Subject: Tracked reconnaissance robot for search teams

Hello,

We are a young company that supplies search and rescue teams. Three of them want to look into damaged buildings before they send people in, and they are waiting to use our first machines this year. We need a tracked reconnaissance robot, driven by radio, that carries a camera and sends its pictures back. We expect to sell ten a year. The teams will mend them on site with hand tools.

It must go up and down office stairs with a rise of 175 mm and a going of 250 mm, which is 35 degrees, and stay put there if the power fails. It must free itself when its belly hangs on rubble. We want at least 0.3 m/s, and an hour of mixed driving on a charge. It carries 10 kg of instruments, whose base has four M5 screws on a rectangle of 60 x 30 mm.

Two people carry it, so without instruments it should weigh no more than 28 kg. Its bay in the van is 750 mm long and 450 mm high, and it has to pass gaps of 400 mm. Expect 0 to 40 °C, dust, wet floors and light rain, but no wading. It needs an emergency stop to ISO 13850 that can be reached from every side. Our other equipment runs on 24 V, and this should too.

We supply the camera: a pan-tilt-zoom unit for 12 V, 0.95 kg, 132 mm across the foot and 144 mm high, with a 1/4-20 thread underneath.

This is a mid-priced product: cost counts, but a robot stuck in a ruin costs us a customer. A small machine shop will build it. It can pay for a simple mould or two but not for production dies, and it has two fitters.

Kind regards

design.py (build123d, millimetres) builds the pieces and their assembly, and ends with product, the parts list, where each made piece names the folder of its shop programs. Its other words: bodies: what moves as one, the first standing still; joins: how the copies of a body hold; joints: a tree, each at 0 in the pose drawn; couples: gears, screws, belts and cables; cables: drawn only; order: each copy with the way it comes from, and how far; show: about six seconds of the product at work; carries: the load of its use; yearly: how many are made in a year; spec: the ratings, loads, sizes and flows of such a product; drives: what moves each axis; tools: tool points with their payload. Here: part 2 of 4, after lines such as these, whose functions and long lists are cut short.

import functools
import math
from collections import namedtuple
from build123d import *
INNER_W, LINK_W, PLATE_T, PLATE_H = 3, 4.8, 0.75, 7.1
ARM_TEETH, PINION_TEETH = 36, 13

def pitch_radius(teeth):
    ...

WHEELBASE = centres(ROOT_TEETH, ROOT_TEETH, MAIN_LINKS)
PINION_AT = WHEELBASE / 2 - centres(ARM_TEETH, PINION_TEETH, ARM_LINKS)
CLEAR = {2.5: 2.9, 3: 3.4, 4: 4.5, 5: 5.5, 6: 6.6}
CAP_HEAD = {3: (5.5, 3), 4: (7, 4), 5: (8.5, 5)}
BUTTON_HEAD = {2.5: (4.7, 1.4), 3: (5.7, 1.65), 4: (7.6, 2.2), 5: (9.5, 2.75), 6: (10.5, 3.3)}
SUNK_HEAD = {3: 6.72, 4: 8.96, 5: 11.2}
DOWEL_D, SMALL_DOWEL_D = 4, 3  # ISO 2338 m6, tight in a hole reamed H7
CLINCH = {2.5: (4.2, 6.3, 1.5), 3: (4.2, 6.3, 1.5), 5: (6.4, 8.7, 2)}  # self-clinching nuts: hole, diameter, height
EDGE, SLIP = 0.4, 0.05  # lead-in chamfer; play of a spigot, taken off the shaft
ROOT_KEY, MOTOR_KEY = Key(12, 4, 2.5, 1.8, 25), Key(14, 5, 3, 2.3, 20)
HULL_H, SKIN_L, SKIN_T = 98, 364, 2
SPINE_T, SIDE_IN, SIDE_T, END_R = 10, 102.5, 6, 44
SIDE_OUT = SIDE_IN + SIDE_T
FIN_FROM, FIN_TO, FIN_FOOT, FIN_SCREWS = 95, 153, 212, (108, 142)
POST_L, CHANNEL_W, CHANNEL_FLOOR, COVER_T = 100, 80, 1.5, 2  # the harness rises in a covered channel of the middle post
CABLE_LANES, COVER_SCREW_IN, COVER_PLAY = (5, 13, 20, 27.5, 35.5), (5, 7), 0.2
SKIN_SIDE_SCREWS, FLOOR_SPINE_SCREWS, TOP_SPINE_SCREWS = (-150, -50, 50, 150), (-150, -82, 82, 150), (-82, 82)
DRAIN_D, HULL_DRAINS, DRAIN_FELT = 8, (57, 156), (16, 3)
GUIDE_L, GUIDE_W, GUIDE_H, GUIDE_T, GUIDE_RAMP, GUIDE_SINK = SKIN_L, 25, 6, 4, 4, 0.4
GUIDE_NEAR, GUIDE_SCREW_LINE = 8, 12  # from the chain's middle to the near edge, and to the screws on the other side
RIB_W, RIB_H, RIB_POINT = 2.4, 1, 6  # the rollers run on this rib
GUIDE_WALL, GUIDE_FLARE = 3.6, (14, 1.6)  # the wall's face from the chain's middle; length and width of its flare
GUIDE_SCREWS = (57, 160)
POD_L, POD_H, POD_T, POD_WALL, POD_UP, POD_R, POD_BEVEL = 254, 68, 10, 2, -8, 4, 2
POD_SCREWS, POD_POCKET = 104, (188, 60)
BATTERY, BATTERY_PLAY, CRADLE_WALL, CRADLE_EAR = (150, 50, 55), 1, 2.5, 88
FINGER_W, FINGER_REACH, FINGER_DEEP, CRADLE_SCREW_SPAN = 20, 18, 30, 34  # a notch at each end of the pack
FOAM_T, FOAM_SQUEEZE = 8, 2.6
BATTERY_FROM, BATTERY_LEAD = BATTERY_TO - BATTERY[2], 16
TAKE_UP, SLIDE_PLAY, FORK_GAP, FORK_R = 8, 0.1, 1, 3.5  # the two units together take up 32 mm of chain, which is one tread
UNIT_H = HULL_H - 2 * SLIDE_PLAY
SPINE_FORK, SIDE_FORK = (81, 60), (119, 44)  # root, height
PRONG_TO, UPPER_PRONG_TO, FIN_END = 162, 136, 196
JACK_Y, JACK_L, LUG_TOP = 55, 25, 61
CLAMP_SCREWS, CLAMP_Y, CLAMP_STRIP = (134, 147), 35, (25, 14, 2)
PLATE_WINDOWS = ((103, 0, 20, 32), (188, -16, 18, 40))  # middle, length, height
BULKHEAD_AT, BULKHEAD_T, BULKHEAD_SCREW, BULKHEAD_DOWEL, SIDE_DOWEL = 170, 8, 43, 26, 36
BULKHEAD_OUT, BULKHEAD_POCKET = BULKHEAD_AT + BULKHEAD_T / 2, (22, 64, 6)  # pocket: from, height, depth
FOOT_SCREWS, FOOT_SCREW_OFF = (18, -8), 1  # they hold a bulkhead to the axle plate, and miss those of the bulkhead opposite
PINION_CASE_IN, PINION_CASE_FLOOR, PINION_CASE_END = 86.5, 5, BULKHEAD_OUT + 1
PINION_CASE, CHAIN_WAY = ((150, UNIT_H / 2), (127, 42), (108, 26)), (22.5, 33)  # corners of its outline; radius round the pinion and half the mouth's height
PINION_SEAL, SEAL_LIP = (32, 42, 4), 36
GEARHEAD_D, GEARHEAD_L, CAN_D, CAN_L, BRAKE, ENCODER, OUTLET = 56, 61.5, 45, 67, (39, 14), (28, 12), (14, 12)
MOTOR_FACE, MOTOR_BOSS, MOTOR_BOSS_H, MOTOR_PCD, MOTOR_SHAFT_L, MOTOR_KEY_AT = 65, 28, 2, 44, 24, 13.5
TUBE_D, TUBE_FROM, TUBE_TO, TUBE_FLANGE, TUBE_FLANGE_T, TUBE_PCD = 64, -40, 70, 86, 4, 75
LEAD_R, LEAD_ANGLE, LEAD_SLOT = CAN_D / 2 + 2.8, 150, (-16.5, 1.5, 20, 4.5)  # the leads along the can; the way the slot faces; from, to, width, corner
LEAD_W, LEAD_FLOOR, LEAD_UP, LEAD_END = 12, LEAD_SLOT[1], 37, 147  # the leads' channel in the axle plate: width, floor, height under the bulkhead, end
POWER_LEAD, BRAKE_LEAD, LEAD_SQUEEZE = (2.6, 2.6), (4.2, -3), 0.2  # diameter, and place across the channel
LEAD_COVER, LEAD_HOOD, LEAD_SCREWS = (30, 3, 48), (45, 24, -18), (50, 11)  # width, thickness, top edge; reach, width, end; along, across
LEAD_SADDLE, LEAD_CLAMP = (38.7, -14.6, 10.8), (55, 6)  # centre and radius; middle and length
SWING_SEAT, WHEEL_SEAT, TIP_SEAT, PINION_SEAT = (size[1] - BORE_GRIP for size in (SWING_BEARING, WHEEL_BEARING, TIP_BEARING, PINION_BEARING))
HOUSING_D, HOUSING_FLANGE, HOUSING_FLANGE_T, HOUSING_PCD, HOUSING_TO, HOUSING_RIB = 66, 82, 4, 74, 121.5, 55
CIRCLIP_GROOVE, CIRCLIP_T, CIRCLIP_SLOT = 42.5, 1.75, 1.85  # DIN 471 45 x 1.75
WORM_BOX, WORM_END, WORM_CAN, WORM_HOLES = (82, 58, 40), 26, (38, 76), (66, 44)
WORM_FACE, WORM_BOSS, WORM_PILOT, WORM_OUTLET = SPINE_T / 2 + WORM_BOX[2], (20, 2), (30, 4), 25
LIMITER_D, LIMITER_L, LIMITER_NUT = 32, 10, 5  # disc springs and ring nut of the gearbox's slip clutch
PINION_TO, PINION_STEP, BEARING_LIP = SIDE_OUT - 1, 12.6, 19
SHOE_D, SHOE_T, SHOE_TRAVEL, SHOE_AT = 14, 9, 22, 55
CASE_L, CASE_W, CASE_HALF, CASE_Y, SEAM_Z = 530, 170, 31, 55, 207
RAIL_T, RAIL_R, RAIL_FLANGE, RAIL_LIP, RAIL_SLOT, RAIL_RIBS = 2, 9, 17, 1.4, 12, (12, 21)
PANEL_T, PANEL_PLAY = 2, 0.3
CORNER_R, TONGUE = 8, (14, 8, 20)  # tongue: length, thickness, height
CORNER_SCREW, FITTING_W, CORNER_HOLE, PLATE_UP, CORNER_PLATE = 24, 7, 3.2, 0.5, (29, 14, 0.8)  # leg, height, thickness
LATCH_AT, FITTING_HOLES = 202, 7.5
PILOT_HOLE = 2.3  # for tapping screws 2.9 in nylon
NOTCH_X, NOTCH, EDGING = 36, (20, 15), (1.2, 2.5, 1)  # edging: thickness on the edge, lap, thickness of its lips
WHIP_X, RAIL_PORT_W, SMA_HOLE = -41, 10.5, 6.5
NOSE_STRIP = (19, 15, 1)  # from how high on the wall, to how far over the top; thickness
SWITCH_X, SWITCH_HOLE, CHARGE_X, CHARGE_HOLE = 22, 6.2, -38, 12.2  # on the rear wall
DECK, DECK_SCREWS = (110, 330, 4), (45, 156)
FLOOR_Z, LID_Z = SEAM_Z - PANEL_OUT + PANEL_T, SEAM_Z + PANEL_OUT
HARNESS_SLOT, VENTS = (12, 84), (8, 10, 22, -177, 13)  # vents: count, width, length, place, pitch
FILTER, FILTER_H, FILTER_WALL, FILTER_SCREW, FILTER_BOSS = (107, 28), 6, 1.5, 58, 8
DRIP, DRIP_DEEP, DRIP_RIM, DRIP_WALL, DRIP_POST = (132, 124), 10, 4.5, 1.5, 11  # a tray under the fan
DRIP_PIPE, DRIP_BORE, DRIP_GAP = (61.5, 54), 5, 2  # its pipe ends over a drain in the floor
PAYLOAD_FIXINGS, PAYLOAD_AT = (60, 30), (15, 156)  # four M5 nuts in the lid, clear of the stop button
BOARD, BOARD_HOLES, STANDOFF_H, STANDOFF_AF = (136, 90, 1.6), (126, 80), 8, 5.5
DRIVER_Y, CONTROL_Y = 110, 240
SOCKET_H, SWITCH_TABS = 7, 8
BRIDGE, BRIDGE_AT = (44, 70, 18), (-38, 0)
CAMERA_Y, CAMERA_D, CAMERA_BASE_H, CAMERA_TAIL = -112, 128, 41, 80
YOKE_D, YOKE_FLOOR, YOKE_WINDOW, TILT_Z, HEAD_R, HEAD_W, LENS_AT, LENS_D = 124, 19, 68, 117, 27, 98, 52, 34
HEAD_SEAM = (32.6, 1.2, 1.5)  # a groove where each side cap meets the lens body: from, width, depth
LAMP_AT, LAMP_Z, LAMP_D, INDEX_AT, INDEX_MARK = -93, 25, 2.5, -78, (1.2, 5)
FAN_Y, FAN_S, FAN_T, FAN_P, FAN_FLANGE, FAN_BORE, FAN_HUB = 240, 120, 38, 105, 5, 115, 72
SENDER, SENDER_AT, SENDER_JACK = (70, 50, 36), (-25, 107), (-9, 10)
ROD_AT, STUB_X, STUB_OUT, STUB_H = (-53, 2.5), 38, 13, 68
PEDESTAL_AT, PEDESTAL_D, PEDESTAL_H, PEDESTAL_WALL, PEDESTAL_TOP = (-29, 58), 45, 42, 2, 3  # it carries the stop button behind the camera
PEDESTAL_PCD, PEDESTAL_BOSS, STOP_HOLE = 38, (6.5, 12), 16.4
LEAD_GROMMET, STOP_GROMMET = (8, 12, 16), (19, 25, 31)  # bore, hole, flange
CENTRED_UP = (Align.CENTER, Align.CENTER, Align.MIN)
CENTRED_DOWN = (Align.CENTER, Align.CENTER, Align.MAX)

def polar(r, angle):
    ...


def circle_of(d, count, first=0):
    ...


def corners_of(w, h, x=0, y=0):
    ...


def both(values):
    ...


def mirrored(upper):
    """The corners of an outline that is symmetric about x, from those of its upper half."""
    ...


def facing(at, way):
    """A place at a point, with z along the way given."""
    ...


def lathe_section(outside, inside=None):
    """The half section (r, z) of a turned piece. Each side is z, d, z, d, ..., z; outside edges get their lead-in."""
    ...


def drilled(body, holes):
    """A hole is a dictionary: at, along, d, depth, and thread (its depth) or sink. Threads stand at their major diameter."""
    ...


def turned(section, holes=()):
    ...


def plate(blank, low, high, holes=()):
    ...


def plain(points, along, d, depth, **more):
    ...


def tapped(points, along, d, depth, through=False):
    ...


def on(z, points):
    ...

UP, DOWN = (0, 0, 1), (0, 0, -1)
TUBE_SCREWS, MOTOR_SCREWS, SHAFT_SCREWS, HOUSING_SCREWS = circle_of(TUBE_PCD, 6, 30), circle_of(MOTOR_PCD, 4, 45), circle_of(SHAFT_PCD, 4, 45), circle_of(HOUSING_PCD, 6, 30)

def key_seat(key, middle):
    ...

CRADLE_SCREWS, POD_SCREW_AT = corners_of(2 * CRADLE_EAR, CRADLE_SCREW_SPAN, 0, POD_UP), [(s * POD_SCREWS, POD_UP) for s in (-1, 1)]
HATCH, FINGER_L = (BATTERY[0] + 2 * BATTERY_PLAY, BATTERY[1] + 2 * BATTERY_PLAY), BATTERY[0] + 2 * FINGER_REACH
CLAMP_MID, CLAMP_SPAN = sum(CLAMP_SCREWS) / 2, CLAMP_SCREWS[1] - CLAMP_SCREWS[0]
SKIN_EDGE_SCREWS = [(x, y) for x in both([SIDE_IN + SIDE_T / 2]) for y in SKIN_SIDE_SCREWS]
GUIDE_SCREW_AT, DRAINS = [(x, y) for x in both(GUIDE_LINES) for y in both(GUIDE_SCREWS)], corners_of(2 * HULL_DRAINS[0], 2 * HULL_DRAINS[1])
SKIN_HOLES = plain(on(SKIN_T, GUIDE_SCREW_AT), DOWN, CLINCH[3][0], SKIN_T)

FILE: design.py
def skin_blank(spine_screws, top):
    """It is long enough to cover the bulkheads over the whole travel of the drive units."""
    with BuildSketch() as blank:
        RectangleRounded(2 * SIDE_OUT, SKIN_L, 2)
        with Locations(*SKIN_EDGE_SCREWS, *[(0, y) for y in spine_screws]):
            Circle(CLEAR[3] / 2, mode=Mode.SUBTRACT)
        if top:  # the spine's three posts stand through the top
            Rectangle(SPINE_T + 0.6, POST_L + 0.6, mode=Mode.SUBTRACT)
            with Locations((0, -SKIN_L / 2), (0, SKIN_L / 2)):
                Rectangle(SPINE_T + 0.6, SKIN_L - 2 * FIN_FROM + 0.6, mode=Mode.SUBTRACT)
        else:
            with Locations(*DRAINS):
                Circle(DRAIN_D / 2, mode=Mode.SUBTRACT)
    return blank.sketch


def make_hull_floor():
    return plate(skin_blank(FLOOR_SPINE_SCREWS, False), 0, SKIN_T, SKIN_HOLES)


def make_hull_top():
    return plate(skin_blank(TOP_SPINE_SCREWS, True), 0, SKIN_T, SKIN_HOLES)


def make_drain_felt():
    """Bonded by its rim over a drain, it lets water out and keeps sand off."""
    with BuildPart() as felt:
        Cylinder(DRAIN_FELT[0] / 2, DRAIN_FELT[1], align=CENTRED_UP)
    return felt.part


GUIDE_HOLES = plain([(x, GUIDE_SCREW_LINE, GUIDE_H) for x in both(GUIDE_SCREWS)], DOWN, CLEAR[3], GUIDE_H, sink=SUNK_HEAD[3] + 2 * GUIDE_SINK)


def guide_wall(beyond=0, inset=0):
    """The corners of a guide's wall, which flares toward both ends."""
    long, wide = GUIDE_FLARE
    end = [(GUIDE_L / 2 - long, GUIDE_WALL - inset), (GUIDE_L / 2 + beyond, GUIDE_WALL - inset + wide * (1 + beyond / long))]
    return [(-x, y) for x, y in end[::-1]] + end


def guide_rib():
    with BuildSketch(Plane.XY.offset(GUIDE_T)) as rib:
        end = GUIDE_L / 2 - GUIDE_FLARE[0]
        half = [(end - RIB_POINT, -RIB_W / 2), (end, -RIB_W / 6), (end, RIB_W / 6), (end - RIB_POINT, RIB_W / 2)]
        Polygon(*half, *[(-x, -y) for x, y in half], align=None)
    return rib.sketch


def make_chain_guide():
    """The rollers run on the rib and the plates beside it. The wall is lower than the pins and bears on the plates; the other side is open for the connecting link's clip.
    The walls of a track's two guides face opposite ways, so between them they take the side force of any turn."""
    rib = guide_rib()
    with BuildPart() as bar:
        with Locations((0, GUIDE_W / 2 - GUIDE_NEAR)):
            Box(GUIDE_L, GUIDE_W, GUIDE_H, align=CENTRED_UP)
        chamfer(bar.edges().filter_by(Axis.Y).group_by(Axis.Z)[-1], GUIDE_RAMP)
        with BuildSketch(Plane.XY.offset(GUIDE_T)):
            Polygon((-GUIDE_L / 2, -GUIDE_NEAR), (GUIDE_L / 2, -GUIDE_NEAR), *guide_wall()[::-1], align=None)
        extrude(amount=GUIDE_H, mode=Mode.SUBTRACT)
        extrude(rib, amount=RIB_H)
    return drilled(bar.part, GUIDE_HOLES)


POD_SCREW_X = [(s * POD_SCREWS, 0) for s in (-1, 1)]


def make_pod():
    with BuildPart() as pod:
        with BuildSketch():
            RectangleRounded(POD_L, POD_H, POD_R)
        extrude(amount=POD_T)
        chamfer(pod.edges().group_by(Axis.Z)[-1], POD_BEVEL)
        with BuildSketch():
            RectangleRounded(*POD_POCKET, 7)
        extrude(amount=POD_T - POD_WALL, mode=Mode.SUBTRACT)
        with Locations(*on(POD_T, POD_SCREW_X)):
            CounterSinkHole(CLEAR[4] / 2, SUNK_HEAD[4] / 2, counter_sink_angle=90)
    return pod.part


def make_battery_pad():
    with BuildPart() as pad:
        with BuildSketch():
            RectangleRounded(BATTERY[0] - 10, BATTERY[1] - 10, 4)
        extrude(amount=FOAM_T)
    return pad.part


def make_battery_cradle():
    back = BATTERY_FROM - CRADLE_WALL
    with BuildPart() as cradle:
        with BuildSketch(Plane.XY.offset(back)):
            RectangleRounded(HATCH[0] + 2 * CRADLE_WALL, HATCH[1] + 2 * CRADLE_WALL, 4)
        extrude(amount=SIDE_IN - back)
        with BuildSketch(Plane.XY.offset(SIDE_IN)):
            RectangleRounded(2 * CRADLE_EAR + 16, CRADLE_SCREW_SPAN + 14, 6)
        extrude(amount=-4)
        with BuildSketch(Plane.XY.offset(SIDE_IN)):
            SlotOverall(FINGER_L + 2 * CRADLE_WALL, FINGER_W + 2 * CRADLE_WALL)
        extrude(amount=-FINGER_DEEP - CRADLE_WALL)
        with BuildSketch(Plane.XY.offset(BATTERY_FROM)):
            RectangleRounded(BATTERY[0] + BATTERY_PLAY, BATTERY[1] + BATTERY_PLAY, 3)
        with BuildSketch(Plane.XY.offset(SIDE_IN)):
            RectangleRounded(*HATCH, 3)
        loft(mode=Mode.SUBTRACT)
        with BuildSketch(Plane.XY.offset(SIDE_IN)):
            SlotOverall(FINGER_L, FINGER_W)
        extrude(amount=-FINGER_DEEP, mode=Mode.SUBTRACT)
        with Locations(*[(x, y - POD_UP, SIDE_IN) for x, y in CRADLE_SCREWS]):
            Hole(CLEAR[4] / 2)
        with BuildSketch(Plane.XY.offset(back)):
            with Locations((0, BATTERY_LEAD)):
                RectangleRounded(24, 14, 3)  # the pack's plug passes here
        extrude(amount=CRADLE_WALL, mode=Mode.SUBTRACT)
    return cradle.part


# ---------------------------------------------------------------- drive units, in the hull's frame at the +x end

AXLE, PINION = (WHEELBASE / 2, 0), (PINION_AT, 0)
WORM_BOLTS = corners_of(*WORM_HOLES, PINION_AT + WORM_END - WORM_BOX[0] / 2)
DOWELS, BULKHEAD_SCREWS, SIDE_DOWELS = ([(BULKHEAD_AT, y) for y in both([half])] for half in (BULKHEAD_DOWEL, BULKHEAD_SCREW, SIDE_DOWEL))
CLAMP_SCREW_AT = corners_of(CLAMP_SPAN, 2 * CLAMP_Y, CLAMP_MID)
LEAD_SCREW_AT = [(LEAD_SCREWS[0], y) for y in both([LEAD_SCREWS[1]])]


def round_axle(points, angle=0):
    return [tuple(Vector(AXLE) + Vector(p).rotate(Axis.Z, angle))[:2] for p in points]


def nose(start, straight, half, at, r):
    """At full height from x = start to straight, then tapering to a round end about x = at."""
    s, dx = math.copysign(1, at - straight), -abs(at - straight)
    x, y = polar(r, math.degrees(math.atan2(half, dx) - math.acos(r / math.hypot(dx, half))))
    corners = mirrored([(at + s * x, y), (straight, half), (start, half)])
    with BuildSketch() as profile:
        with BuildLine():
            Polyline(*corners)
            ThreePointArc(corners[-1], (at + s * r, 0), corners[0])
        make_face()
    return profile.sketch


def axle_plate_blank():
    """Its tongue carries the worm gearmotors and lies in the spine's fork; the lug on top takes the jack screw."""
    root, half = SPINE_FORK[0] + FORK_GAP, SPINE_FORK[1] / 2 - SLIDE_PLAY
    upper, lower, lug = (x + FORK_GAP for x in (UPPER_PRONG_TO, PRONG_TO, FIN_END))
    end = nose(lower, FIN_FOOT, UNIT_H / 2, AXLE[0], END_R)
    with BuildSketch() as blank:
        add(end)
        Polygon((root, -half), (FIN_FOOT, -half), (FIN_FOOT, LUG_TOP), (lug, LUG_TOP), (lug, UNIT_H / 2), (upper, UNIT_H / 2), (upper, half), (root, half), align=None)
        fillet(blank.vertices().filter_by(lambda v: v.X < FIN_FOOT + 1), FORK_R)
        for x, y, long, high in PLATE_WINDOWS:
            with Locations((x, y)):
                RectangleRounded(long, high, 6, mode=Mode.SUBTRACT)
        with Locations(PINION):
            Circle(WORM_PILOT[0] / 2, mode=Mode.SUBTRACT)
        with Locations(AXLE):
            Circle(TUBE_D / 2, mode=Mode.SUBTRACT)
    return blank.sketch


def lead_way(aside=0):
    """The track motor's leads: where they leave the can, and where they turn to pass under the bulkhead."""
    reach = (LEAD_UP - aside * (1 + math.cos(math.radians(LEAD_ANGLE)))) / math.sin(math.radians(LEAD_ANGLE))
    return round_axle([(LEAD_R, aside), (reach, aside)], LEAD_ANGLE)


def lead_channel():
    """It is open to the plate's -z face, so the leads are laid in with their plugs on."""
    with BuildSketch(Plane.XY.offset(LEAD_FLOOR)) as channel:
        with BuildLine() as way:
            FilletPolyline(*lead_way(), (LEAD_END, LEAD_UP), radius=15)
        SlotArc(way.wire(), LEAD_W)
    return channel.sketch


AXLE_PLATE_HOLES = (tapped(on(SPINE_T / 2, round_axle(TUBE_SCREWS, LEAD_ANGLE)), DOWN, 4, SPINE_T, True) + plain(on(SPINE_T / 2, WORM_BOLTS), DOWN, CLEAR[5], SPINE_T)
                    + plain(on(SPINE_T / 2, DOWELS), DOWN, DOWEL_D, SPINE_T, ream=True)
                    + tapped(on(SPINE_T / 2, [(BULKHEAD_AT - FOOT_SCREW_OFF, y) for y in both(FOOT_SCREWS)] + round_axle(LEAD_SCREW_AT, LEAD_ANGLE)), DOWN, 3, SPINE_T, True)
                    + tapped([(FIN_FOOT, JACK_Y, 0)], (-1, 0, 0), 5, FIN_FOOT - FIN_END - FORK_GAP, True))


def make_axle_plate():
    body, channel = plate(axle_plate_blank(), -SPINE_T / 2, SPINE_T / 2, AXLE_PLATE_HOLES), lead_channel()
    with BuildPart() as web:
        add(body)
        extrude(channel, amount=SPINE_T, dir=DOWN, mode=Mode.SUBTRACT)
    return web.part


def make_lead_cover():
    """In the motor tube's frame. It shuts slot and channel, leads the wires over a saddle clear of the slot's edge, and clamps them to the channel's floor."""
    face, (wide, thick, top), (reach, hood_w, end), (x, z, r) = -SPINE_T / 2, LEAD_COVER, LEAD_HOOD, LEAD_SADDLE
    inside, low, length = LEAD_W - 2 * COVER_PLAY, LEAD_SLOT[0] + COVER_PLAY, AXLE[0] - BULKHEAD_OUT - COVER_PLAY
    step = (POWER_LEAD[1] - POWER_LEAD[0] + BRAKE_LEAD[1] + BRAKE_LEAD[0] / 2) / 2
    with BuildPart() as cover:
        with BuildSketch(Plane.XY.offset(face)):
            Rectangle(2 * length, wide, align=(Align.MIN, Align.CENTER))
            RectangleRounded(2 * length, 2 * top, 2, rotation=-LEAD_ANGLE, mode=Mode.INTERSECT)
        extrude(amount=-thick)
        with BuildSketch(Plane.XY.offset(face)):
            RectangleRounded(reach, hood_w, 3, align=(Align.MIN, Align.CENTER))
        extrude(amount=end - face)
        Hole(TUBE_D / 2 + COVER_PLAY)
        with Locations((0, 0, low)):
            Box(2 * x, inside, face - low, align=CENTRED_UP, mode=Mode.SUBTRACT)
        with BuildSketch(Plane.XZ):
            with Locations((x, z)):
                Circle(r)
            with Locations((0, low)):
                Rectangle(2 * reach, -low, align=(Align.CENTER, Align.MIN), mode=Mode.INTERSECT)
        extrude(amount=inside / 2, both=True)
        for (d, _), edge in ((POWER_LEAD, inside / 2), (BRAKE_LEAD, -inside / 2)):
            with BuildSketch(Plane.XZ.offset(-step)) as jaw:
                with Locations((LEAD_CLAMP[0], face)):
                    Rectangle(LEAD_CLAMP[1], LEAD_FLOOR - face - d + LEAD_SQUEEZE, align=(Align.CENTER, Align.MIN))
                fillet(jaw.vertices().group_by(Axis.Y)[-1], 2)
            extrude(amount=step - edge)
        with Locations(*on(face, LEAD_SCREW_AT)):
            Hole(CLEAR[3] / 2)
    return cover.part


def bulkhead_blank():
    """x runs outward from the middle plane, z into the hull."""
    with BuildSketch() as blank:
        with Locations((SPINE_T / 2, 0)):
            Rectangle(PINION_CASE_IN - SPINE_T / 2, UNIT_H, align=(Align.MIN, Align.CENTER))
    return blank.sketch


def bulkhead_pocket():
    """Its outer end is open, for the key of the foot screws."""
    with BuildSketch(Plane.XY.offset(BULKHEAD_T / 2 - BULKHEAD_POCKET[2])) as pocket:
        with Locations((BULKHEAD_POCKET[0], 0)):
            RectangleRounded(PINION_CASE_IN - BULKHEAD_POCKET[0] + 8, BULKHEAD_POCKET[1], 7, align=(Align.MIN, Align.CENTER))
    return pocket.sketch


BULKHEAD_HOLES = (plain([(SPINE_T / 2, y, 0) for _, y in DOWELS], (1, 0, 0), DOWEL_D, 11, ream=True, blind=True)
                  + plain([(SPINE_T / 2, y, FOOT_SCREW_OFF) for y in FOOT_SCREWS], (1, 0, 0), CLEAR[3], BULKHEAD_POCKET[0] - SPINE_T / 2)
                  + tapped([(PINION_CASE_IN, y, 0) for _, y in BULKHEAD_SCREWS], (-1, 0, 0), 4, 10)
                  + plain([(PINION_CASE_IN, y, 0) for _, y in SIDE_DOWELS], (-1, 0, 0), SMALL_DOWEL_D, 10, ream=True, blind=True))


def make_bulkhead():
    body, pocket = plate(bulkhead_blank(), -BULKHEAD_T / 2, BULKHEAD_T / 2, BULKHEAD_HOLES), bulkhead_pocket()
    with BuildPart() as bulkhead:
        add(body)
        extrude(pocket, amount=BULKHEAD_T, mode=Mode.SUBTRACT)
    return bulkhead.part


CHAIN_WAY_FLOOR = PINION_CASE_IN + PINION_CASE_FLOOR
PINION_CASE_HOLES = (tapped(on(SIDE_IN, CLAMP_SCREW_AT), DOWN, 5, SIDE_IN - PINION_CASE_IN, True) + plain(on(SIDE_IN, BULKHEAD_SCREWS), DOWN, CLEAR[4], SIDE_IN - PINION_CASE_IN)
                     + plain(on(SIDE_IN, SIDE_DOWELS), DOWN, SMALL_DOWEL_D, SIDE_IN - PINION_CASE_IN, ream=True))


def pinion_case_blank():
    with BuildSketch() as blank:
        Polygon(*mirrored([(PINION_CASE_END, UNIT_H / 2), *PINION_CASE]), align=None)
        fillet(blank.vertices().filter_by(lambda v: v.X < BULKHEAD_AT), 8)
    return blank.sketch


def chain_way():
    return nose(PINION_CASE_END + 12, PINION_CASE_END, CHAIN_WAY[1], PINION_AT, CHAIN_WAY[0])


def make_pinion_case():
    """It walls the arm chain's way off from the motor bay, which only the pinion's cup enters, through a seal. The hull side is clamped to it."""
    body, way = plate(pinion_case_blank(), PINION_CASE_IN, SIDE_IN, PINION_CASE_HOLES), chain_way()
    with BuildPart() as case:
        add(body)
        with BuildSketch(Plane.XY.offset(CHAIN_WAY_FLOOR)):
            add(way)
        extrude(amount=SIDE_IN - CHAIN_WAY_FLOOR, mode=Mode.SUBTRACT)
        with Locations((*PINION, CHAIN_WAY_FLOOR)):
            CounterBoreHole(SEAL_LIP / 2, PINION_SEAL[1] / 2, PINION_SEAL[2])
    return case.part


def shoe_centre():
    """The tension shoe lies on the upper run of the arm chain, SHOE_AT along it from the pinion."""
    lean = math.degrees(math.asin((pitch_radius(ARM_TEETH) - pitch_radius(PINION_TEETH)) / (WHEELBASE / 2 - PINION_AT)))
    return Vector(PINION) + Vector(polar(pitch_radius(PINION_TEETH) + PLATE_H / 2 + SHOE_D / 2 + 0.1, 90 + lean)) + Vector(polar(SHOE_AT, lean))


def cheek_blank():
    """It continues the hull side, and is symmetric, so that it fits all four corners."""
    end = nose(PRONG_TO + FORK_GAP, BULKHEAD_OUT, UNIT_H / 2, AXLE[0], END_R)
    with BuildSketch() as blank:
        add(end)
        with Locations((SIDE_FORK[0] + FORK_GAP, 0)):
            Rectangle(BULKHEAD_AT - SIDE_FORK[0], SIDE_FORK[1] - 2 * SLIDE_PLAY, align=(Align.MIN, Align.CENTER))
        fillet(blank.vertices().filter_by(lambda v: v.X < BULKHEAD_AT and abs(v.Y) < SIDE_FORK[1] / 2), FORK_R)
        with Locations(PINION):
            Circle(BEARING_LIP / 2, mode=Mode.SUBTRACT)
        with Locations(AXLE):
            Circle(HOUSING_D / 2, mode=Mode.SUBTRACT)
    return blank.sketch


def shoe_slots():
    with BuildSketch() as slots:
        with Locations(*[(shoe_centre().X, y) for y in both([shoe_centre().Y - SHOE_TRAVEL / 2])]):
            SlotCenterToCenter(SHOE_TRAVEL, CLEAR[6], rotation=90)  # the shoe's screw takes the upper one
    return slots.sketch


CHEEK_HOLES = (tapped(on(SIDE_OUT, round_axle(HOUSING_SCREWS)), DOWN, 4, SIDE_T, True) + plain(on(SIDE_OUT, BULKHEAD_SCREWS), DOWN, CLEAR[4], SIDE_T, sink=SUNK_HEAD[4])
               + plain(on(SIDE_OUT, SIDE_DOWELS), DOWN, SMALL_DOWEL_D, SIDE_T, ream=True))


def make_cheek():
    body, slots = plate(cheek_blank(), SIDE_IN, SIDE_OUT, CHEEK_HOLES), shoe_slots()
    with BuildPart() as cheek:
        add(body)
        extrude(slots, amount=SIDE_OUT, mode=Mode.SUBTRACT)
        with Locations(facing((*PINION, SIDE_IN), DOWN)):
            Hole(PINION_SEAT / 2, PINION_TO - SIDE_IN)
    return cheek.part


# ---------------------------------------------------------------- case

FIN_SCREW_AT, DECK_SCREW_AT = [(0, y) for y in both(FIN_SCREWS)], corners_of(2 * DECK_SCREWS[0], 2 * DECK_SCREWS[1])
DECK_HOLES = tapped(on(DECK[2], DECK_SCREW_AT), DOWN, 4, DECK[2], True)


def deck_blank():
    with BuildSketch() as blank:
        RectangleRounded(*DECK[:2], 8)
        RectangleRounded(*HARNESS_SLOT, 3, mode=Mode.SUBTRACT)
        with Locations(*FIN_SCREW_AT):
            Circle(CLEAR[5] / 2, mode=Mode.SUBTRACT)
        with Locations(*corners_of(60, 210)):
            RectangleRounded(32, 84, 6, mode=Mode.SUBTRACT)
        with Locations((-30, 0), (30, 0)):
            RectangleRounded(32, 80, 6, mode=Mode.SUBTRACT)
    return blank.sketch


def make_deck():
    return plate(deck_blank(), 0, DECK[2], DECK_HOLES)


def rail_section():
    """Across a case rail: x inward from its face, y from the seam to the panel, which lies in the slot."""
    slot_top = CASE_HALF - RAIL_LIP
    slot_bottom = slot_top - PANEL_T - PANEL_PLAY
    ribs = [p for w in RAIL_RIBS for p in ((0, w - 0.8), (0.5, w), (0, w + 0.8))]
    with BuildSketch() as section:
        with BuildLine():
            Polyline((RAIL_T, CASE_HALF - RAIL_R), (RAIL_T, 0), (0.5, 0), (0, 0.5), *ribs, (0, CASE_HALF - RAIL_R))
            RadiusArc((0, CASE_HALF - RAIL_R), (RAIL_R, CASE_HALF), RAIL_R)
            Polyline((RAIL_R, CASE_HALF), (RAIL_FLANGE, CASE_HALF), (RAIL_FLANGE, slot_top), (RAIL_SLOT, slot_top), (RAIL_SLOT, slot_bottom), (RAIL_FLANGE, slot_bottom),
                     (RAIL_FLANGE, slot_bottom - RAIL_LIP), (RAIL_SLOT - RAIL_T, slot_bottom - RAIL_LIP), (RAIL_SLOT - RAIL_T, CASE_HALF - RAIL_T), (RAIL_R, CASE_HALF - RAIL_T))
            RadiusArc((RAIL_R, CASE_HALF - RAIL_T), (RAIL_T, CASE_HALF - RAIL_R), RAIL_T - RAIL_R)
        make_face()
    return section.sketch


def rail_holes(length, ports=(), fittings=()):
    through = lambda zs, w, d: plain([(0, w, z) for z in zs], (1, 0, 0), d, RAIL_T)
    return (through(both([length / 2 - CORNER_SCREW]), FITTING_W, CORNER_HOLE) + [h for z, d in ports for h in through([z], RAIL_PORT_W, d)]
            + through(fittings, FITTING_W, CLINCH[2.5][0]))


FITTING_SCREWS = both([LATCH_AT - FITTING_HOLES, LATCH_AT + FITTING_HOLES])
# A rail runs along its z. On the tray's front and on the lid's rear, that is the robot's x reversed.
RAILS = {
    "side": (CASE_L, rail_holes(CASE_L, fittings=FITTING_SCREWS)),
    "notched": (CASE_W, rail_holes(CASE_W)),
    "aerial": (CASE_W, rail_holes(CASE_W, [(-WHIP_X, SMA_HOLE)])),
    "rear": (CASE_W, rail_holes(CASE_W)),
    "switch": (CASE_W, rail_holes(CASE_W, [(-SWITCH_X, SWITCH_HOLE), (-STUB_X, SMA_HOLE), (-CHARGE_X, CHARGE_HOLE)])),
}


def rail(kind):
    length, holes = RAILS[kind]
    return plate(rail_section(), RAIL_FLANGE - length / 2, length / 2 - RAIL_FLANGE, holes)


def make_side_rail():
    return rail("side")


def make_aerial_rail():
    return rail("aerial")


def make_rear_rail():
    return rail("rear")


def make_switch_rail():
    return rail("switch")


def rail_notch(grow=0):
    """The camera's leads enter here."""
    with BuildSketch(Plane.YZ) as notch:
        with Locations((0, NOTCH_X)):
            RectangleRounded(2 * (NOTCH[1] + grow), NOTCH[0] + 2 * grow, 4 + grow)
    return notch.sketch


def make_notched_rail():
    body, notch = rail("notched"), rail_notch()
    with BuildPart() as front:
        add(body)
        extrude(notch, amount=RAIL_T, mode=Mode.SUBTRACT)
    return front.part

def make_corner_block():
    """The case's outer corner is at the origin; the tongues lie inside the two rails."""
    with BuildPart() as block:
        Box(RAIL_FLANGE, RAIL_FLANGE, CASE_HALF, align=Align.MIN)
        fillet([e for e in block.edges() if (e.center().Z == CASE_HALF and min(e.center().X, e.center().Y) < 0.01) or e.center().X + e.center().Y < 0.01], CORNER_R)
        for x, y in ((RAIL_FLANGE + TONGUE[0] - RAIL_T, TONGUE[1]), (TONGUE[1], RAIL_FLANGE + TONGUE[0] - RAIL_T)):
            with Locations((RAIL_T if x < y else RAIL_FLANGE, RAIL_FLANGE if x < y else RAIL_T, 0)):
                Box(min(x, TONGUE[0]), min(y, TONGUE[0]), TONGUE[2], align=Align.MIN)
        with Locations(facing((CORNER_SCREW, 0, FITTING_W), (0, -1, 0)), facing((0, CORNER_SCREW, FITTING_W), (-1, 0, 0))):
            Hole(PILOT_HOLE / 2, RAIL_T + TONGUE[1])
    return block.part


def make_corner_plate():
    leg, high, t = CORNER_PLATE
    with BuildPart() as corner:
        with BuildSketch(Plane.XY.offset(PLATE_UP)) as section:
            Polygon((-t, -t), (leg, -t), (leg, 0), (0, 0), (0, leg), (-t, leg), align=None)
            fillet(section.vertices().sort_by_distance((0, 0))[0], CORNER_R)
            fillet(section.vertices().sort_by_distance((-t, -t))[0], CORNER_R + t)
        extrude(amount=high)
        with Locations(facing((CORNER_SCREW, -t, FITTING_W), (0, -1, 0)), facing((-t, CORNER_SCREW, FITTING_W), (-1, 0, 0))):
            Hole(CORNER_HOLE / 2, t)
    return corner.part


BOARD_AT = [Pos(0, -DRIVER_Y) * Rot(0, 0, 180), Pos(0, DRIVER_Y), Pos(0, CONTROL_Y)]
STANDOFF_AT = [tuple((at * Pos(p)).position)[:2] for at in BOARD_AT for p in corners_of(*BOARD_HOLES)]
BRIDGE_SCREWS = [(BRIDGE_AT[0], BRIDGE_AT[1] + s * (BRIDGE[1] / 2 - 10)) for s in (-1, 1)]
SENDER_SCREWS = [(SENDER_AT[0] + s * (SENDER[0] / 2 - 10), SENDER_AT[1]) for s in (-1, 1)]
FAN_SCREWS, CAMERA_PIN, LID_GROMMET = corners_of(FAN_P, FAN_P, 0, FAN_Y), (0, CAMERA_Y + 30), (-35, 156)
FILTER_SCREWS, PAYLOAD_NUTS = [(x, VENTS[3]) for x in both([FILTER_SCREW])], corners_of(*PAYLOAD_FIXINGS, *PAYLOAD_AT)
PEDESTAL_SCREWS = [(PEDESTAL_AT[0] + x, PEDESTAL_AT[1] + y) for x, y in circle_of(PEDESTAL_PCD, 3)]
LID_HOLES, FLOOR_HOLES = plain(on(PANEL_T, PAYLOAD_NUTS), DOWN, CLINCH[5][0], PANEL_T), plain(on(PANEL_T, FILTER_SCREWS), DOWN, CLINCH[3][0], PANEL_T)


def panel_blank(holes, lid):
    inset = RAIL_SLOT + 0.2
    with BuildSketch() as blank:
        with Locations((0, CASE_Y)):
            Rectangle(CASE_W - 2 * inset, CASE_L - 2 * inset)
        with Locations(*corners_of(CASE_W, CASE_L, 0, CASE_Y)):
            Rectangle(2 * RAIL_FLANGE + 0.4, 2 * RAIL_FLANGE + 0.4, mode=Mode.SUBTRACT)
        for points, d in holes:
            with Locations(*points):
                Circle(d / 2, mode=Mode.SUBTRACT)
        if not lid:
            RectangleRounded(*HARNESS_SLOT, 3, mode=Mode.SUBTRACT)
            with Locations(*[((k - (VENTS[0] - 1) / 2) * VENTS[4], VENTS[3]) for k in range(VENTS[0])]):
                SlotOverall(VENTS[2], VENTS[1], rotation=90, mode=Mode.SUBTRACT)
    return blank.sketch


def floor_blank():
    holes = [(FIN_SCREW_AT, CLEAR[5]), (DECK_SCREW_AT, CLEAR[4]), (STANDOFF_AT + BRIDGE_SCREWS, CLEAR[3]), ([(DRIP_PIPE[0], FAN_Y + DRIP_PIPE[1])], DRAIN_D)]
    return panel_blank(holes, False)


def make_case_floor():
    return plate(floor_blank(), 0, PANEL_T, FLOOR_HOLES)


def lid_blank():
    holes = [(FAN_SCREWS + [CAMERA_PIN], CLEAR[4]), ([(0, FAN_Y)], FAN_BORE - 3), ([(0, CAMERA_Y)], CLEAR[6]), (SENDER_SCREWS + PEDESTAL_SCREWS, CLEAR[3]), ([ROD_AT], SMA_HOLE),
             ([LID_GROMMET], LEAD_GROMMET[1]), ([PEDESTAL_AT], STOP_GROMMET[1])]
    return panel_blank(holes, True)


def make_case_lid():
    return plate(lid_blank(), 0, PANEL_T, LID_HOLES)


def make_air_filter():
    """Open-cell foam, 30 pores an inch; with the lid open and two screws undone from above, it lifts out with its frame to be washed."""
    with BuildPart() as foam:
        with BuildSketch():
            RectangleRounded(*FILTER, 2)
        extrude(amount=FOAM_T)
    return foam.part


def make_filter_frame():
    with BuildPart() as frame:
        with BuildSketch():
            RectangleRounded(FILTER[0] + 2 * FILTER_WALL, FILTER[1] + 2 * FILTER_WALL, 2 + FILTER_WALL)
        extrude(amount=FILTER_H + FILTER_WALL)
        with Locations(*[(x, 0) for x, _ in FILTER_SCREWS]):
            Cylinder(FILTER_BOSS / 2, FILTER_H + FILTER_WALL, align=CENTRED_UP)
            Hole(CLEAR[3] / 2)
        with BuildSketch():
            RectangleRounded(*FILTER, 2)
        extrude(amount=FILTER_H, mode=Mode.SUBTRACT)
        with BuildSketch():
            with GridLocations(2 * VENTS[4], 0, VENTS[0] // 2, 1):
                RectangleRounded(VENTS[4] + VENTS[1], VENTS[2], 2)
        extrude(amount=FILTER_H + FILTER_WALL, mode=Mode.SUBTRACT)
    return frame.part


NUT_POCKET = (7.2, 3.6)  # for an ISO 4032 nut M4: across flats, depth


def make_drip_tray():
    """It hangs on the fan's screws, with the lid's underside at z = 0. Air passes over its rim; what falls through the fan runs down its pipe."""
    with BuildPart() as tray:
        with BuildSketch(Plane.XY.offset(-DRIP_DEEP)):
            RectangleRounded(*DRIP, 4)
        extrude(amount=DRIP_RIM)
        with BuildSketch(Plane.XY.offset(DRIP_WALL - DRIP_DEEP)):
            RectangleRounded(DRIP[0] - 2 * DRIP_WALL, DRIP[1] - 2 * DRIP_WALL, 4 - DRIP_WALL)
        extrude(amount=DRIP_RIM, mode=Mode.SUBTRACT)
        with Locations(*corners_of(FAN_P, FAN_P)):
            Cylinder(DRIP_POST / 2, DRIP_DEEP, align=CENTRED_DOWN)
            Hole(CLEAR[4] / 2)
        with BuildSketch(Plane.XY.offset(-DRIP_DEEP)):
            with Locations(*corners_of(FAN_P, FAN_P)):
                RegularPolygon(NUT_POCKET[0] / 2, 6, major_radius=False)
        extrude(amount=NUT_POCKET[1], mode=Mode.SUBTRACT)
        with Locations((*DRIP_PIPE, -DRIP_DEEP)):
            Cylinder(DRIP_BORE / 2 + DRIP_WALL, LID_Z - PANEL_T - DRIP_DEEP - FLOOR_Z - DRIP_GAP, align=CENTRED_DOWN)
            Hole(DRIP_BORE / 2)
    return tray.part


def make_stop_pedestal():
    """Yellow, as ISO 13850 asks. It holds the button face up over the lid, with its head above all that is near, so that a palm strikes it from any side."""
    bosses = circle_of(PEDESTAL_PCD, 3)
    with BuildPart() as pedestal:
        Cylinder(PEDESTAL_D / 2, PEDESTAL_H, align=CENTRED_UP)
        fillet(pedestal.edges().group_by(Axis.Z)[-1], PEDESTAL_TOP)
        Cylinder(PEDESTAL_D / 2 - PEDESTAL_WALL, PEDESTAL_H - PEDESTAL_TOP, align=CENTRED_UP, mode=Mode.SUBTRACT)
        Hole(STOP_HOLE / 2)
        with Locations(*bosses):
            Cylinder(PEDESTAL_BOSS[0] / 2, PEDESTAL_BOSS[1], align=CENTRED_UP)
            Hole(PILOT_HOLE / 2, PEDESTAL_BOSS[1] - PEDESTAL_WALL)
    return pedestal.part


def circuit_board():
    with BuildPart() as board:
        with BuildSketch():
            Rectangle(*BOARD[:2])
            with Locations(*corners_of(*BOARD_HOLES)):
                Circle(1.6, mode=Mode.SUBTRACT)
        extrude(amount=BOARD[2])
    return board.part


def make_driver_board():
    return circuit_board()


def make_control_board():
    return circuit_board()


# ---------------------------------------------------------------- bought: standard parts


def screw(kind, d, length):
    """ISO 4762 cap, ISO 7380 button and ISO 10642 countersunk screws."""
    tip = [(0, -length), (0.38 * d, -length), (d / 2, 0.12 * d - length)]
    with BuildPart() as part:
        with BuildSketch(Plane.XZ):
            if kind == "sunk":
                top = 0
                Polygon(*tip, (d / 2, (d - SUNK_HEAD[d]) / 2), (SUNK_HEAD[d] / 2, 0), (0, 0), align=None)
            elif kind == "cap":
                head, top = CAP_HEAD[d]
                Polygon(*tip, (d / 2, 0), (head / 2, 0), (head / 2, 0.9 * top), (0.45 * head, top), (0, top), align=None)
            else:
                head, top = BUTTON_HEAD[d]
                Polygon(*tip, (d / 2, 0), (head / 2, 0), (head / 2, 0.15 * top), (0.45 * head, 0.4 * top), (0.22 * head, top), (0, top), align=None)
        revolve(axis=Axis.Z)
        with BuildSketch(Plane.XY.offset(top)):
            RegularPolygon((0.4 if kind == "cap" else 0.3) * d, 6, major_radius=False)
        extrude(amount=-0.33 * d, mode=Mode.SUBTRACT)
    return part.part


def set_screw(d, length):
    """ISO 4026, flat point."""
    body = turned([(0, -length), (0.38 * d, -length), (d / 2, 0.12 * d - length), (d / 2, 0), (0, 0)])
    with BuildPart() as part:
        add(body)
        with BuildSketch():
            RegularPolygon(d / 4, 6, major_radius=False)
        extrude(amount=-0.6 * d, mode=Mode.SUBTRACT)
    return part.part


def make_corner_screw():
    return turned([(0, -9.5), (0.3, -9.5), (1.45, -7.2), (1.45, 0), (2.75, 0), (2.75, 1.4), (1.8, 2.4), (0, 2.4)])


def make_tripod_screw():
    """1/4-20 UNC x 5/16."""
    return turned([(0, -8), (3.17, -8), (3.17, 0), (5.5, 0), (5.5, 1), (3, 3.3), (0, 3.3)])


def nut(d, flats, high, collar=0):
    with BuildPart() as part:
        with BuildSketch():
            RegularPolygon(flats / 2, 6, major_radius=False)
        extrude(amount=high)
        if collar:
            with Locations((0, 0, high)):
                Cone(0.47 * flats, 0.4 * flats, collar, align=CENTRED_UP)
        Hole(d / 2)
    return part.part


def make_flange_nut():
    """DIN 6923 M8; the teeth under its flange are left off."""
    hexagon = nut(8, 13, 8)
    with BuildPart() as part:
        add(hexagon)
        with BuildSketch(Plane.XZ):
            Polygon((4, 0), (8.95, 0), (8.95, 1.2), (6.5, 2.3), (4, 2.3), align=None)
        revolve(axis=Axis.Z)
    return part.part


def clinch_nut(d):
    hole, outside, high = CLINCH[d]
    return turned([(d / 2, -0.9), (hole / 2, -0.9), (hole / 2, 0), (outside / 2, 0), (outside / 2, high), (d / 2, high)])


def make_standoff():
    with BuildPart() as standoff:
        Cylinder(0.59 * STANDOFF_AF, STANDOFF_H, align=CENTRED_UP)
        chamfer(standoff.edges().filter_by(GeomType.CIRCLE), 0.08 * STANDOFF_AF)
        with BuildSketch():
            RegularPolygon(STANDOFF_AF / 2, 6, major_radius=False, rotation=30)
        extrude(amount=STANDOFF_H, mode=Mode.INTERSECT)
        Hole(1.5)
    return standoff.part


def ring(bore, outside, width):
    with BuildPart() as part:
        Cylinder(outside / 2, width, align=CENTRED_UP)
        Hole(bore / 2)
    return part.part


def bearing_ring(size, outer):
    bore, outside, width = size
    parting = bore + 0.32 * (outside - bore)
    return turned(lathe_section((0, outside, width), (0, parting + 0.2, width)) if outer else lathe_section((0, parting, width), (0, bore, width)))


def dowel(d, length):
    return turned(lathe_section((0, d, length)))


def parallel_key(key):
    with BuildPart() as part:
        with BuildSketch():
            SlotOverall(key.length, key.width)
        extrude(amount=key.width)
    return part.part


def make_circlip():
    inner, wide, lug, gap = CIRCLIP_GROOVE / 2, 4.7, 6.7, 5.6
    with BuildPart() as clip:
        with BuildSketch():
            with Locations((0, 0.2 * wide)):
                Circle(inner + 0.8 * wide)
            with Locations((0, -0.6 * inner)):
                Rectangle(gap + 10, inner, align=(Align.CENTER, Align.MAX))
            Circle(inner + lug, mode=Mode.INTERSECT)
            Circle(inner, mode=Mode.SUBTRACT)
            Rectangle(gap, 2 * inner, align=(Align.CENTER, Align.MAX), mode=Mode.SUBTRACT)
            with Locations((-gap / 2 - 2.5, -inner - 3.5), (gap / 2 + 2.5, -inner - 3.5)):
                Circle(1.25, mode=Mode.SUBTRACT)
        extrude(amount=CIRCLIP_T)
    return clip.part


def make_pinion_seal():
    """A steel ring in rubber, with one lip that faces the dirt; its lip is drawn as it lies on the shaft."""
    (shaft, bore, wide), lip = PINION_SEAL, 1
    inner, outer = shaft / 2, bore / 2
    return turned([(inner + lip, 0), (outer - EDGE, 0), (outer, EDGE), (outer, wide), (outer - 1.5 * lip, wide), (outer - 1.5 * lip, 1.5 * lip), (inner + 2 * lip, 1.5 * lip),
                   (inner + lip, wide - 0.5), (inner, wide - 0.5), (inner, wide - 1.5)])


def grommet(bore, hole, flange, wall, lip):
    """The panel lies below z = 0."""
    with BuildPart() as part:
        with Locations((0, 0, lip / 2), (0, 0, -wall - lip / 2)):
            Cylinder(flange / 2, lip)
        fillet(part.edges(), 0.4 * lip)
        Cylinder(hole / 2, wall, align=CENTRED_DOWN)
        Hole(bore / 2)
        fillet(part.edges().filter_by(GeomType.CIRCLE).filter_by(lambda e: abs(e.radius - bore / 2) < 0.01), 0.2 * lip)
    return part.part


def make_nose_strip():
    """It lies on the lid's front edge, under the camera's leads."""
    low, far, t = NOSE_STRIP
    with BuildPart() as strip:
        with BuildSketch() as section:
            Polygon((-t, low), (0, low), (0, CASE_HALF), (far, CASE_HALF), (far, CASE_HALF + t), (-t, CASE_HALF + t), align=None)
            fillet(section.vertices().sort_by_distance((0, CASE_HALF))[0], RAIL_R)
            fillet(section.vertices().sort_by_distance((-t, CASE_HALF + t))[0], RAIL_R + t)
        extrude(amount=CASE_W / 2 - RAIL_FLANGE, both=True)
    return strip.part


def make_notch_edging():
    edge, lap, lip = EDGING
    notch, outside, inside = rail_notch(), rail_notch(lap), rail_notch(-edge)
    with BuildPart() as strip:
        extrude(notch, amount=RAIL_T)
        for x in (-lip, RAIL_T):
            extrude(Pos(x, 0) * outside, amount=lip)
        extrude(inside, amount=RAIL_T + lip, both=True, mode=Mode.SUBTRACT)
        split(bisect_by=Plane.XZ.offset(-0.5), keep=Keep.BOTTOM)
    return strip.part


# ---------------------------------------------------------------- bought: drives and supply

CAN_END = -GEARHEAD_L - CAN_L


def make_track_motor():
    """Gearhead, motor, spring-applied brake and encoder."""
    with BuildPart() as motor:
        Cylinder(GEARHEAD_D / 2, GEARHEAD_L, align=CENTRED_DOWN)
        chamfer(motor.edges().filter_by(GeomType.CIRCLE), 0.6)
        Cylinder(CAN_D / 2, -CAN_END, align=CENTRED_DOWN)
        with Locations((0, 0, CAN_END)):
            Cylinder(BRAKE[0] / 2, BRAKE[1], align=CENTRED_DOWN)
            Cylinder(ENCODER[0] / 2, BRAKE[1] + ENCODER[1], align=CENTRED_DOWN)
            Box(GEARHEAD_D / 2 - 1, *OUTLET, align=(Align.MIN, Align.CENTER, Align.MIN))  # outlet of the leads
        Cylinder(MOTOR_BOSS / 2, MOTOR_BOSS_H, align=CENTRED_UP)
        with Locations(*MOTOR_SCREWS):
            Hole(2.5, 10)
        Hole(MOTOR_KEY.shaft / 2 + 0.05, 20)
    return motor.part


def output_shaft(inside, longer=0):
    body, seat = turned(lathe_section((-inside, MOTOR_KEY.shaft, longer + MOTOR_SHAFT_L))), key_seat(MOTOR_KEY, longer + MOTOR_KEY_AT)
    with BuildPart() as shaft:
        add(body)
        add(seat, mode=Mode.SUBTRACT)
    return shaft.part


def make_track_motor_shaft():
    return output_shaft(20)


def make_flipper_motor():
    """The output face is z = 0, the motor lies toward -x."""
    length, wide, thick = WORM_BOX
    middle, back = WORM_END - length / 2, WORM_END - length
    with BuildPart() as motor:
        with BuildSketch():
            with Locations((middle, 0)):
                RectangleRounded(length, wide, 3)
        extrude(amount=-thick)
        with Locations(facing((back, 0, -thick / 2), (-1, 0, 0))):
            Cylinder(WORM_CAN[0] / 2 - 2, WORM_CAN[1], align=CENTRED_UP)
            Cylinder(WORM_CAN[0] / 2, WORM_CAN[1] - 10, align=CENTRED_UP)
        with Locations(*[facing((back, s * WORM_OUTLET, -thick / 2), (-1, 0, 0)) for s in (-1, 1)]):
            Cylinder(3.5, 5, align=CENTRED_UP)  # the lead leaves by either outlet
        Cylinder(WORM_BOSS[0] / 2, WORM_BOSS[1], align=CENTRED_UP)
        with Locations((0, 0, -thick)):
            Cylinder((WORM_PILOT[0] - SLIP) / 2, WORM_PILOT[1], align=CENTRED_DOWN)
        with Locations(*corners_of(*WORM_HOLES, middle)):
            Hole(2.65)
        Hole(MOTOR_KEY.shaft / 2 + 0.05, 30)
    return motor.part


def make_flipper_motor_shaft():
    """The ring nut loads two disc springs, which clamp the worm wheel between friction cones inside the box. The encoder reads this shaft, so a slip loses no angle."""
    body, low, top = output_shaft(30, LIMITER_L), WORM_BOSS[1] + 0.5, WORM_BOSS[1] + LIMITER_L
    high, r = top - LIMITER_NUT, LIMITER_D / 2
    with BuildPart() as shaft:
        add(body)
        with BuildSketch(Plane.XZ):
            Polygon((0, low), (0.6 * r, low), (r, low + 1), (r, high - 1), (0.6 * r, high), (r, high), (r, top), (0, top), align=None)
        revolve(axis=Axis.Z)
        with Locations((0, 0, top)):
            with PolarLocations(r, 4, 45):
                Box(4, 5, LIMITER_NUT, align=CENTRED_DOWN, mode=Mode.SUBTRACT)
    return shaft.part


def make_battery():
    with BuildPart() as pack:
        with BuildSketch():
            RectangleRounded(*BATTERY[:2], 4)
        extrude(amount=BATTERY[2])
        fillet(pack.edges().filter_by(Plane.XY), 2)
    return pack.part


def make_bridge():
    with BuildPart() as box:
        Box(*BRIDGE, align=CENTRED_UP)
        fillet(box.edges().filter_by(Axis.Z), 3)
        with Locations(*[(0, y - BRIDGE_AT[1]) for _, y in BRIDGE_SCREWS]):
            Hole(1.5, 6)
    return box.part


STOP_D, STOP_COLLAR, STOP_THREAD, STOP_DEEP, STOP_HEAD, STOP_RISE = 16, 20, 9.5, 28, 30, 27
STOP_TABS, STOP_TAB_L, STOP_NUT_AT = (8.8, 13.32), 6, 2


def make_stop_button():
    with BuildPart() as body:
        Cylinder(STOP_COLLAR / 2, 5, align=CENTRED_UP)
        fillet(body.edges().group_by(Axis.Z)[-1], 1.2)
        Cylinder(STOP_D / 2, STOP_THREAD, align=CENTRED_DOWN)
        Cylinder(0.41 * STOP_D + 0.15, 5, align=CENTRED_UP, mode=Mode.SUBTRACT)  # the head's stem slides here
    return body.part


def make_stop_head():
    with BuildPart() as head:
        with Locations((0, 0, STOP_RISE)):
            Cylinder(STOP_HEAD / 2, 14, align=CENTRED_DOWN)
        fillet(head.edges().group_by(Axis.Z)[-1], 7)
        fillet(head.edges().group_by(Axis.Z)[0], 1.5)
        with Locations((0, 0, 4.2)):
            Cylinder(0.41 * STOP_D, 20, align=CENTRED_UP)
        with BuildSketch(Plane.XY.offset(STOP_RISE)):  # arrows show the way to release it
            for a in (0, 120, 240):
                SlotArc(CenterArc((0, 0), 0.19 * STOP_HEAD, a, 60), 0.035 * STOP_HEAD)
                with Locations(Location(polar(0.19 * STOP_HEAD, a), a + 30)):
                    RegularPolygon(0.07 * STOP_HEAD, 3)
        extrude(amount=-0.7, mode=Mode.SUBTRACT)
    return head.part


def make_stop_button_nut():
    with BuildPart() as part:
        with Locations((0, 0, -STOP_NUT_AT)):
            Cylinder(STOP_COLLAR / 2, 4, align=CENTRED_DOWN)
        with PolarLocations(STOP_COLLAR / 2, 12):
            Hole(1)
        Hole(STOP_D / 2)
    return part.part


def make_stop_button_contacts():
    with BuildPart() as contacts:
        with Locations((0, 0, -STOP_THREAD)):
            Box(STOP_COLLAR, STOP_COLLAR, 6, align=CENTRED_DOWN)
        fillet(contacts.edges().filter_by(Axis.Z), 2)
        with Locations((0, 0, -STOP_DEEP)):
            with GridLocations(STOP_TABS[0], 0, 2, 1):
                Box(STOP_TABS[0] - 0.3, 17.8, STOP_DEEP - STOP_THREAD - 6, align=CENTRED_UP)
            with GridLocations(*STOP_TABS, 2, 2):
                Box(2.8, 0.5, STOP_TAB_L, align=CENTRED_DOWN)
    return contacts.part


def make_main_switch():
    """It goes in from behind the panel, whose inner face is z = 0."""
    with BuildPart() as switch:
        Box(13, 8, 10, align=CENTRED_DOWN)
        Cylinder(3, 8, align=CENTRED_UP)
        with Locations((0, 0, 8)):
            Cone(1.3, 1.6, 9, align=CENTRED_UP)
        with Locations(*[(x, 0, -10) for x in both([SWITCH_TABS / 2])]):
            Box(2, 0.8, 5, align=CENTRED_DOWN)
    return switch.part


CHARGE_D, CHARGE_FLANGE, CHARGE_FRONT, CHARGE_BACK, CHARGE_BORE, CHARGE_PINS, CHARGE_CUP = 12, 15, 9.5, 6.5, 9.6, 5.4, 3.5  # GX12, two pins


def make_charge_socket():
    """It goes in from behind the panel, whose inner face is z = 0. Diodes on the board keep its pins dead."""
    shell = turned(lathe_section((-CHARGE_BACK, CHARGE_D, -2, CHARGE_FLANGE, 0, CHARGE_D, CHARGE_FRONT), (-CHARGE_BACK, 0, 1, CHARGE_BORE, CHARGE_FRONT)))
    with BuildPart() as socket:
        add(shell)
        with Locations(*[(x, 0, -CHARGE_BACK - CHARGE_CUP) for x in both([CHARGE_PINS / 2])]):
            Cylinder(0.5, CHARGE_CUP + CHARGE_BACK + CHARGE_FRONT - 2, align=CENTRED_UP)
    return socket.part


# ---------------------------------------------------------------- bought: on the lid

YOKE_Z = CAMERA_BASE_H + 0.6
CAMERA_SOCKETS, CAMERA_PLUG_L, PHONO_L = [(48, 30), (30, 30), (12, 30), (-6, 30)], 42, 38  # control, supply, video, S-video


def make_camera_base():
    with BuildPart() as base:
        Cone(CAMERA_D / 2 + 2, YOKE_D / 2, CAMERA_BASE_H, align=CENTRED_UP)
        with BuildSketch():
            with Locations((0, CAMERA_TAIL / 2)):
                RectangleRounded(CAMERA_D - 10, CAMERA_TAIL, 6)  # the socket panel at the back
        extrude(amount=CAMERA_BASE_H - 3)
        with Locations((0, 0, CAMERA_BASE_H)):
            Hole(10.1, 12)
        Hole(3.17, 8)  # 1/4-20 UNC tripod thread, ISO 1222
        with Locations((0, CAMERA_PIN[1] - CAMERA_Y)):
            Hole(2, 7)
        add(make_camera_window(), mode=Mode.SUBTRACT)
        with Locations(Location((*polar(YOKE_D / 2, INDEX_AT), CAMERA_BASE_H), (0, 0, INDEX_AT))):
            Box(2, *INDEX_MARK, align=CENTRED_DOWN, mode=Mode.SUBTRACT)  # the pan's index
        with Locations(*[facing((x, CAMERA_TAIL, z), (0, 1, 0)) for x, z in CAMERA_SOCKETS]):
            Hole(4, 8)
    return base.part


def make_camera_window():
    with BuildPart() as window:
        with BuildSketch(Plane.XZ):
            Polygon((CAMERA_D / 2 - 3, 18), (CAMERA_D / 2 + 0.6, 18), (CAMERA_D / 2 - 0.6, 31), (CAMERA_D / 2 - 3, 31), align=None)
        revolve(axis=Axis.Z)
        Box(108, CAMERA_D, CAMERA_BASE_H, align=(Align.CENTER, Align.MAX, Align.MIN), mode=Mode.INTERSECT)
        with Locations(facing((*polar(CAMERA_D / 2 - 1, LAMP_AT), LAMP_Z), (*polar(1, LAMP_AT), 0))):
            Cylinder(LAMP_D / 2, 1.5, align=CENTRED_UP)  # power lamp
    return window.part


def tilt_barrel(play=0):
    """The round-ended drum of the head and its two pivots, about x; with play, its room in the yoke."""
    w, r, pivot = HEAD_W / 2 + play, HEAD_R + play, 5 + play / 4
    with BuildPart() as barrel:
        with BuildSketch():
            with BuildLine():
                Polyline((w, 11), (w, pivot), (w + 2.5, pivot), (w + 2.5, 0), (-w - 2.5, 0), (-w - 2.5, pivot), (-w, pivot), (-w, 11))
                Spline((-w, 11), (5 - w, r - 5), (16 - w, r), tangents=((0.1, 1), (1, 0)))
                Line((16 - w, r), (w - 16, r))
                Spline((w - 16, r), (w - 5, r - 5), (w, 11), tangents=((1, 0), (0.1, -1)))
            make_face()
        revolve(axis=Axis.X)
    return barrel.part


def make_camera_yoke():
    top, r, room = TILT_Z + 19, YOKE_D / 2, tilt_barrel(0.6)
    with BuildPart() as yoke:
        with BuildSketch(Plane.XZ):
            with BuildLine():
                Polyline((r - 16, top + 2), (0, top + 2), (0, YOKE_Z), (r, YOKE_Z))
                Spline((r, YOKE_Z), (r - 3, YOKE_Z + 35), (r - 7, TILT_Z), (r - 16, top + 2), tangents=((-0.07, 1), (-1, 0.9)))
            make_face()
        revolve(axis=Axis.Z)
        with BuildSketch(Plane.YZ):  # the cheeks slope back from the front rim
            with BuildLine():
                Polyline((-r - 2, YOKE_Z + 2), (-r - 2, YOKE_Z - 1), (r + 2, YOKE_Z - 1), (r + 2, YOKE_Z + 12))
                Spline((r + 2, YOKE_Z + 12), (42, YOKE_Z + 42), (26, TILT_Z + 4), (9, top), (-6, TILT_Z), (-22, YOKE_Z + 38), (-43, YOKE_Z + 15), (-r - 2, YOKE_Z + 2))
            make_face()
        extrude(amount=r + 2, both=True, mode=Mode.INTERSECT)
        with BuildSketch(Plane.XZ):
            with Locations((0, YOKE_Z + YOKE_FLOOR)):
                RectangleRounded(YOKE_WINDOW, 2 * top, 12, align=(Align.CENTER, Align.MIN))
        extrude(amount=r + 2, both=True, mode=Mode.SUBTRACT)
        with Locations((0, 0, TILT_Z)):
            add(room, mode=Mode.SUBTRACT)
        with Locations((0, 0, YOKE_Z)):
            Cylinder(10, 12.6, align=CENTRED_DOWN)
    return yoke.part


def make_camera_head():
    """The tilt axis is x, the lens looks toward -y."""
    rows = [(36, 42, 38, 14), (28, 56, 51, 16), (0, 64, 58, 16), (-28, 63, 58, 16), (-44, 57, 53, 18), (-LENS_AT, 46, 45, 21)]  # y, width, height, corner
    barrel = tilt_barrel()
    with BuildPart() as head:
        for y, wide, high, corner in rows:
            with BuildSketch(Plane.XZ.offset(-y)):
                RectangleRounded(wide, high, corner)
        loft()
        add(barrel)
        with BuildSketch():
            with Locations(*[(x, HEAD_R) for x in both([HEAD_SEAM[0] + HEAD_SEAM[1] / 2])]):
                Rectangle(HEAD_SEAM[1], 2 * HEAD_SEAM[2])
        revolve(axis=Axis.X, mode=Mode.SUBTRACT)
        with Locations(facing((0, -LENS_AT, 0), (0, 1, 0))):
            Cone(LENS_D / 2, LENS_D / 2 - 4, 7, align=CENTRED_UP, mode=Mode.SUBTRACT)
            Cylinder(LENS_D / 2 - 4, 10, align=CENTRED_UP, mode=Mode.SUBTRACT)
    return head.part


def make_camera_lens():
    with BuildPart() as lens:
        with BuildSketch(Plane.XZ):
            with BuildLine():
                Polyline((0, 5), (0, 0), (LENS_D / 2 - 4, 0), (LENS_D / 2 - 4, 2))
                RadiusArc((LENS_D / 2 - 4, 2), (0, 5), -35)
            make_face()
        revolve(axis=Axis.Z)
    return lens.part


def make_fan_frame():
    """The struts are on top: the fan draws air in by the floor's filter and out of the case."""
    with BuildPart() as frame:
        with BuildSketch(Plane.XY, Plane.XY.offset(FAN_T - FAN_FLANGE)):
            RectangleRounded(FAN_S, FAN_S, 6)
        extrude(amount=FAN_FLANGE)
        Cylinder(FAN_S / 2 - 0.2, FAN_T, align=CENTRED_UP)
        with PolarLocations(FAN_S / 2 + 1.5, 4, 45):
            Box(7, 3, FAN_T, align=CENTRED_UP)
        Hole(FAN_BORE / 2)
        with Locations((0, 0, FAN_T)):
            Cylinder(FAN_HUB / 2, 4, align=CENTRED_DOWN)
            with PolarLocations((FAN_HUB + FAN_BORE) / 4, 4, 20):
                Box((FAN_BORE - FAN_HUB) / 2 + 2, 5, 4, align=CENTRED_DOWN)
        with Locations(*corners_of(FAN_P, FAN_P)):
            Hole(2.15)
        with Locations((0, 0, FAN_T - 4)):
            Cylinder(8, 14, align=CENTRED_DOWN)
    return frame.part
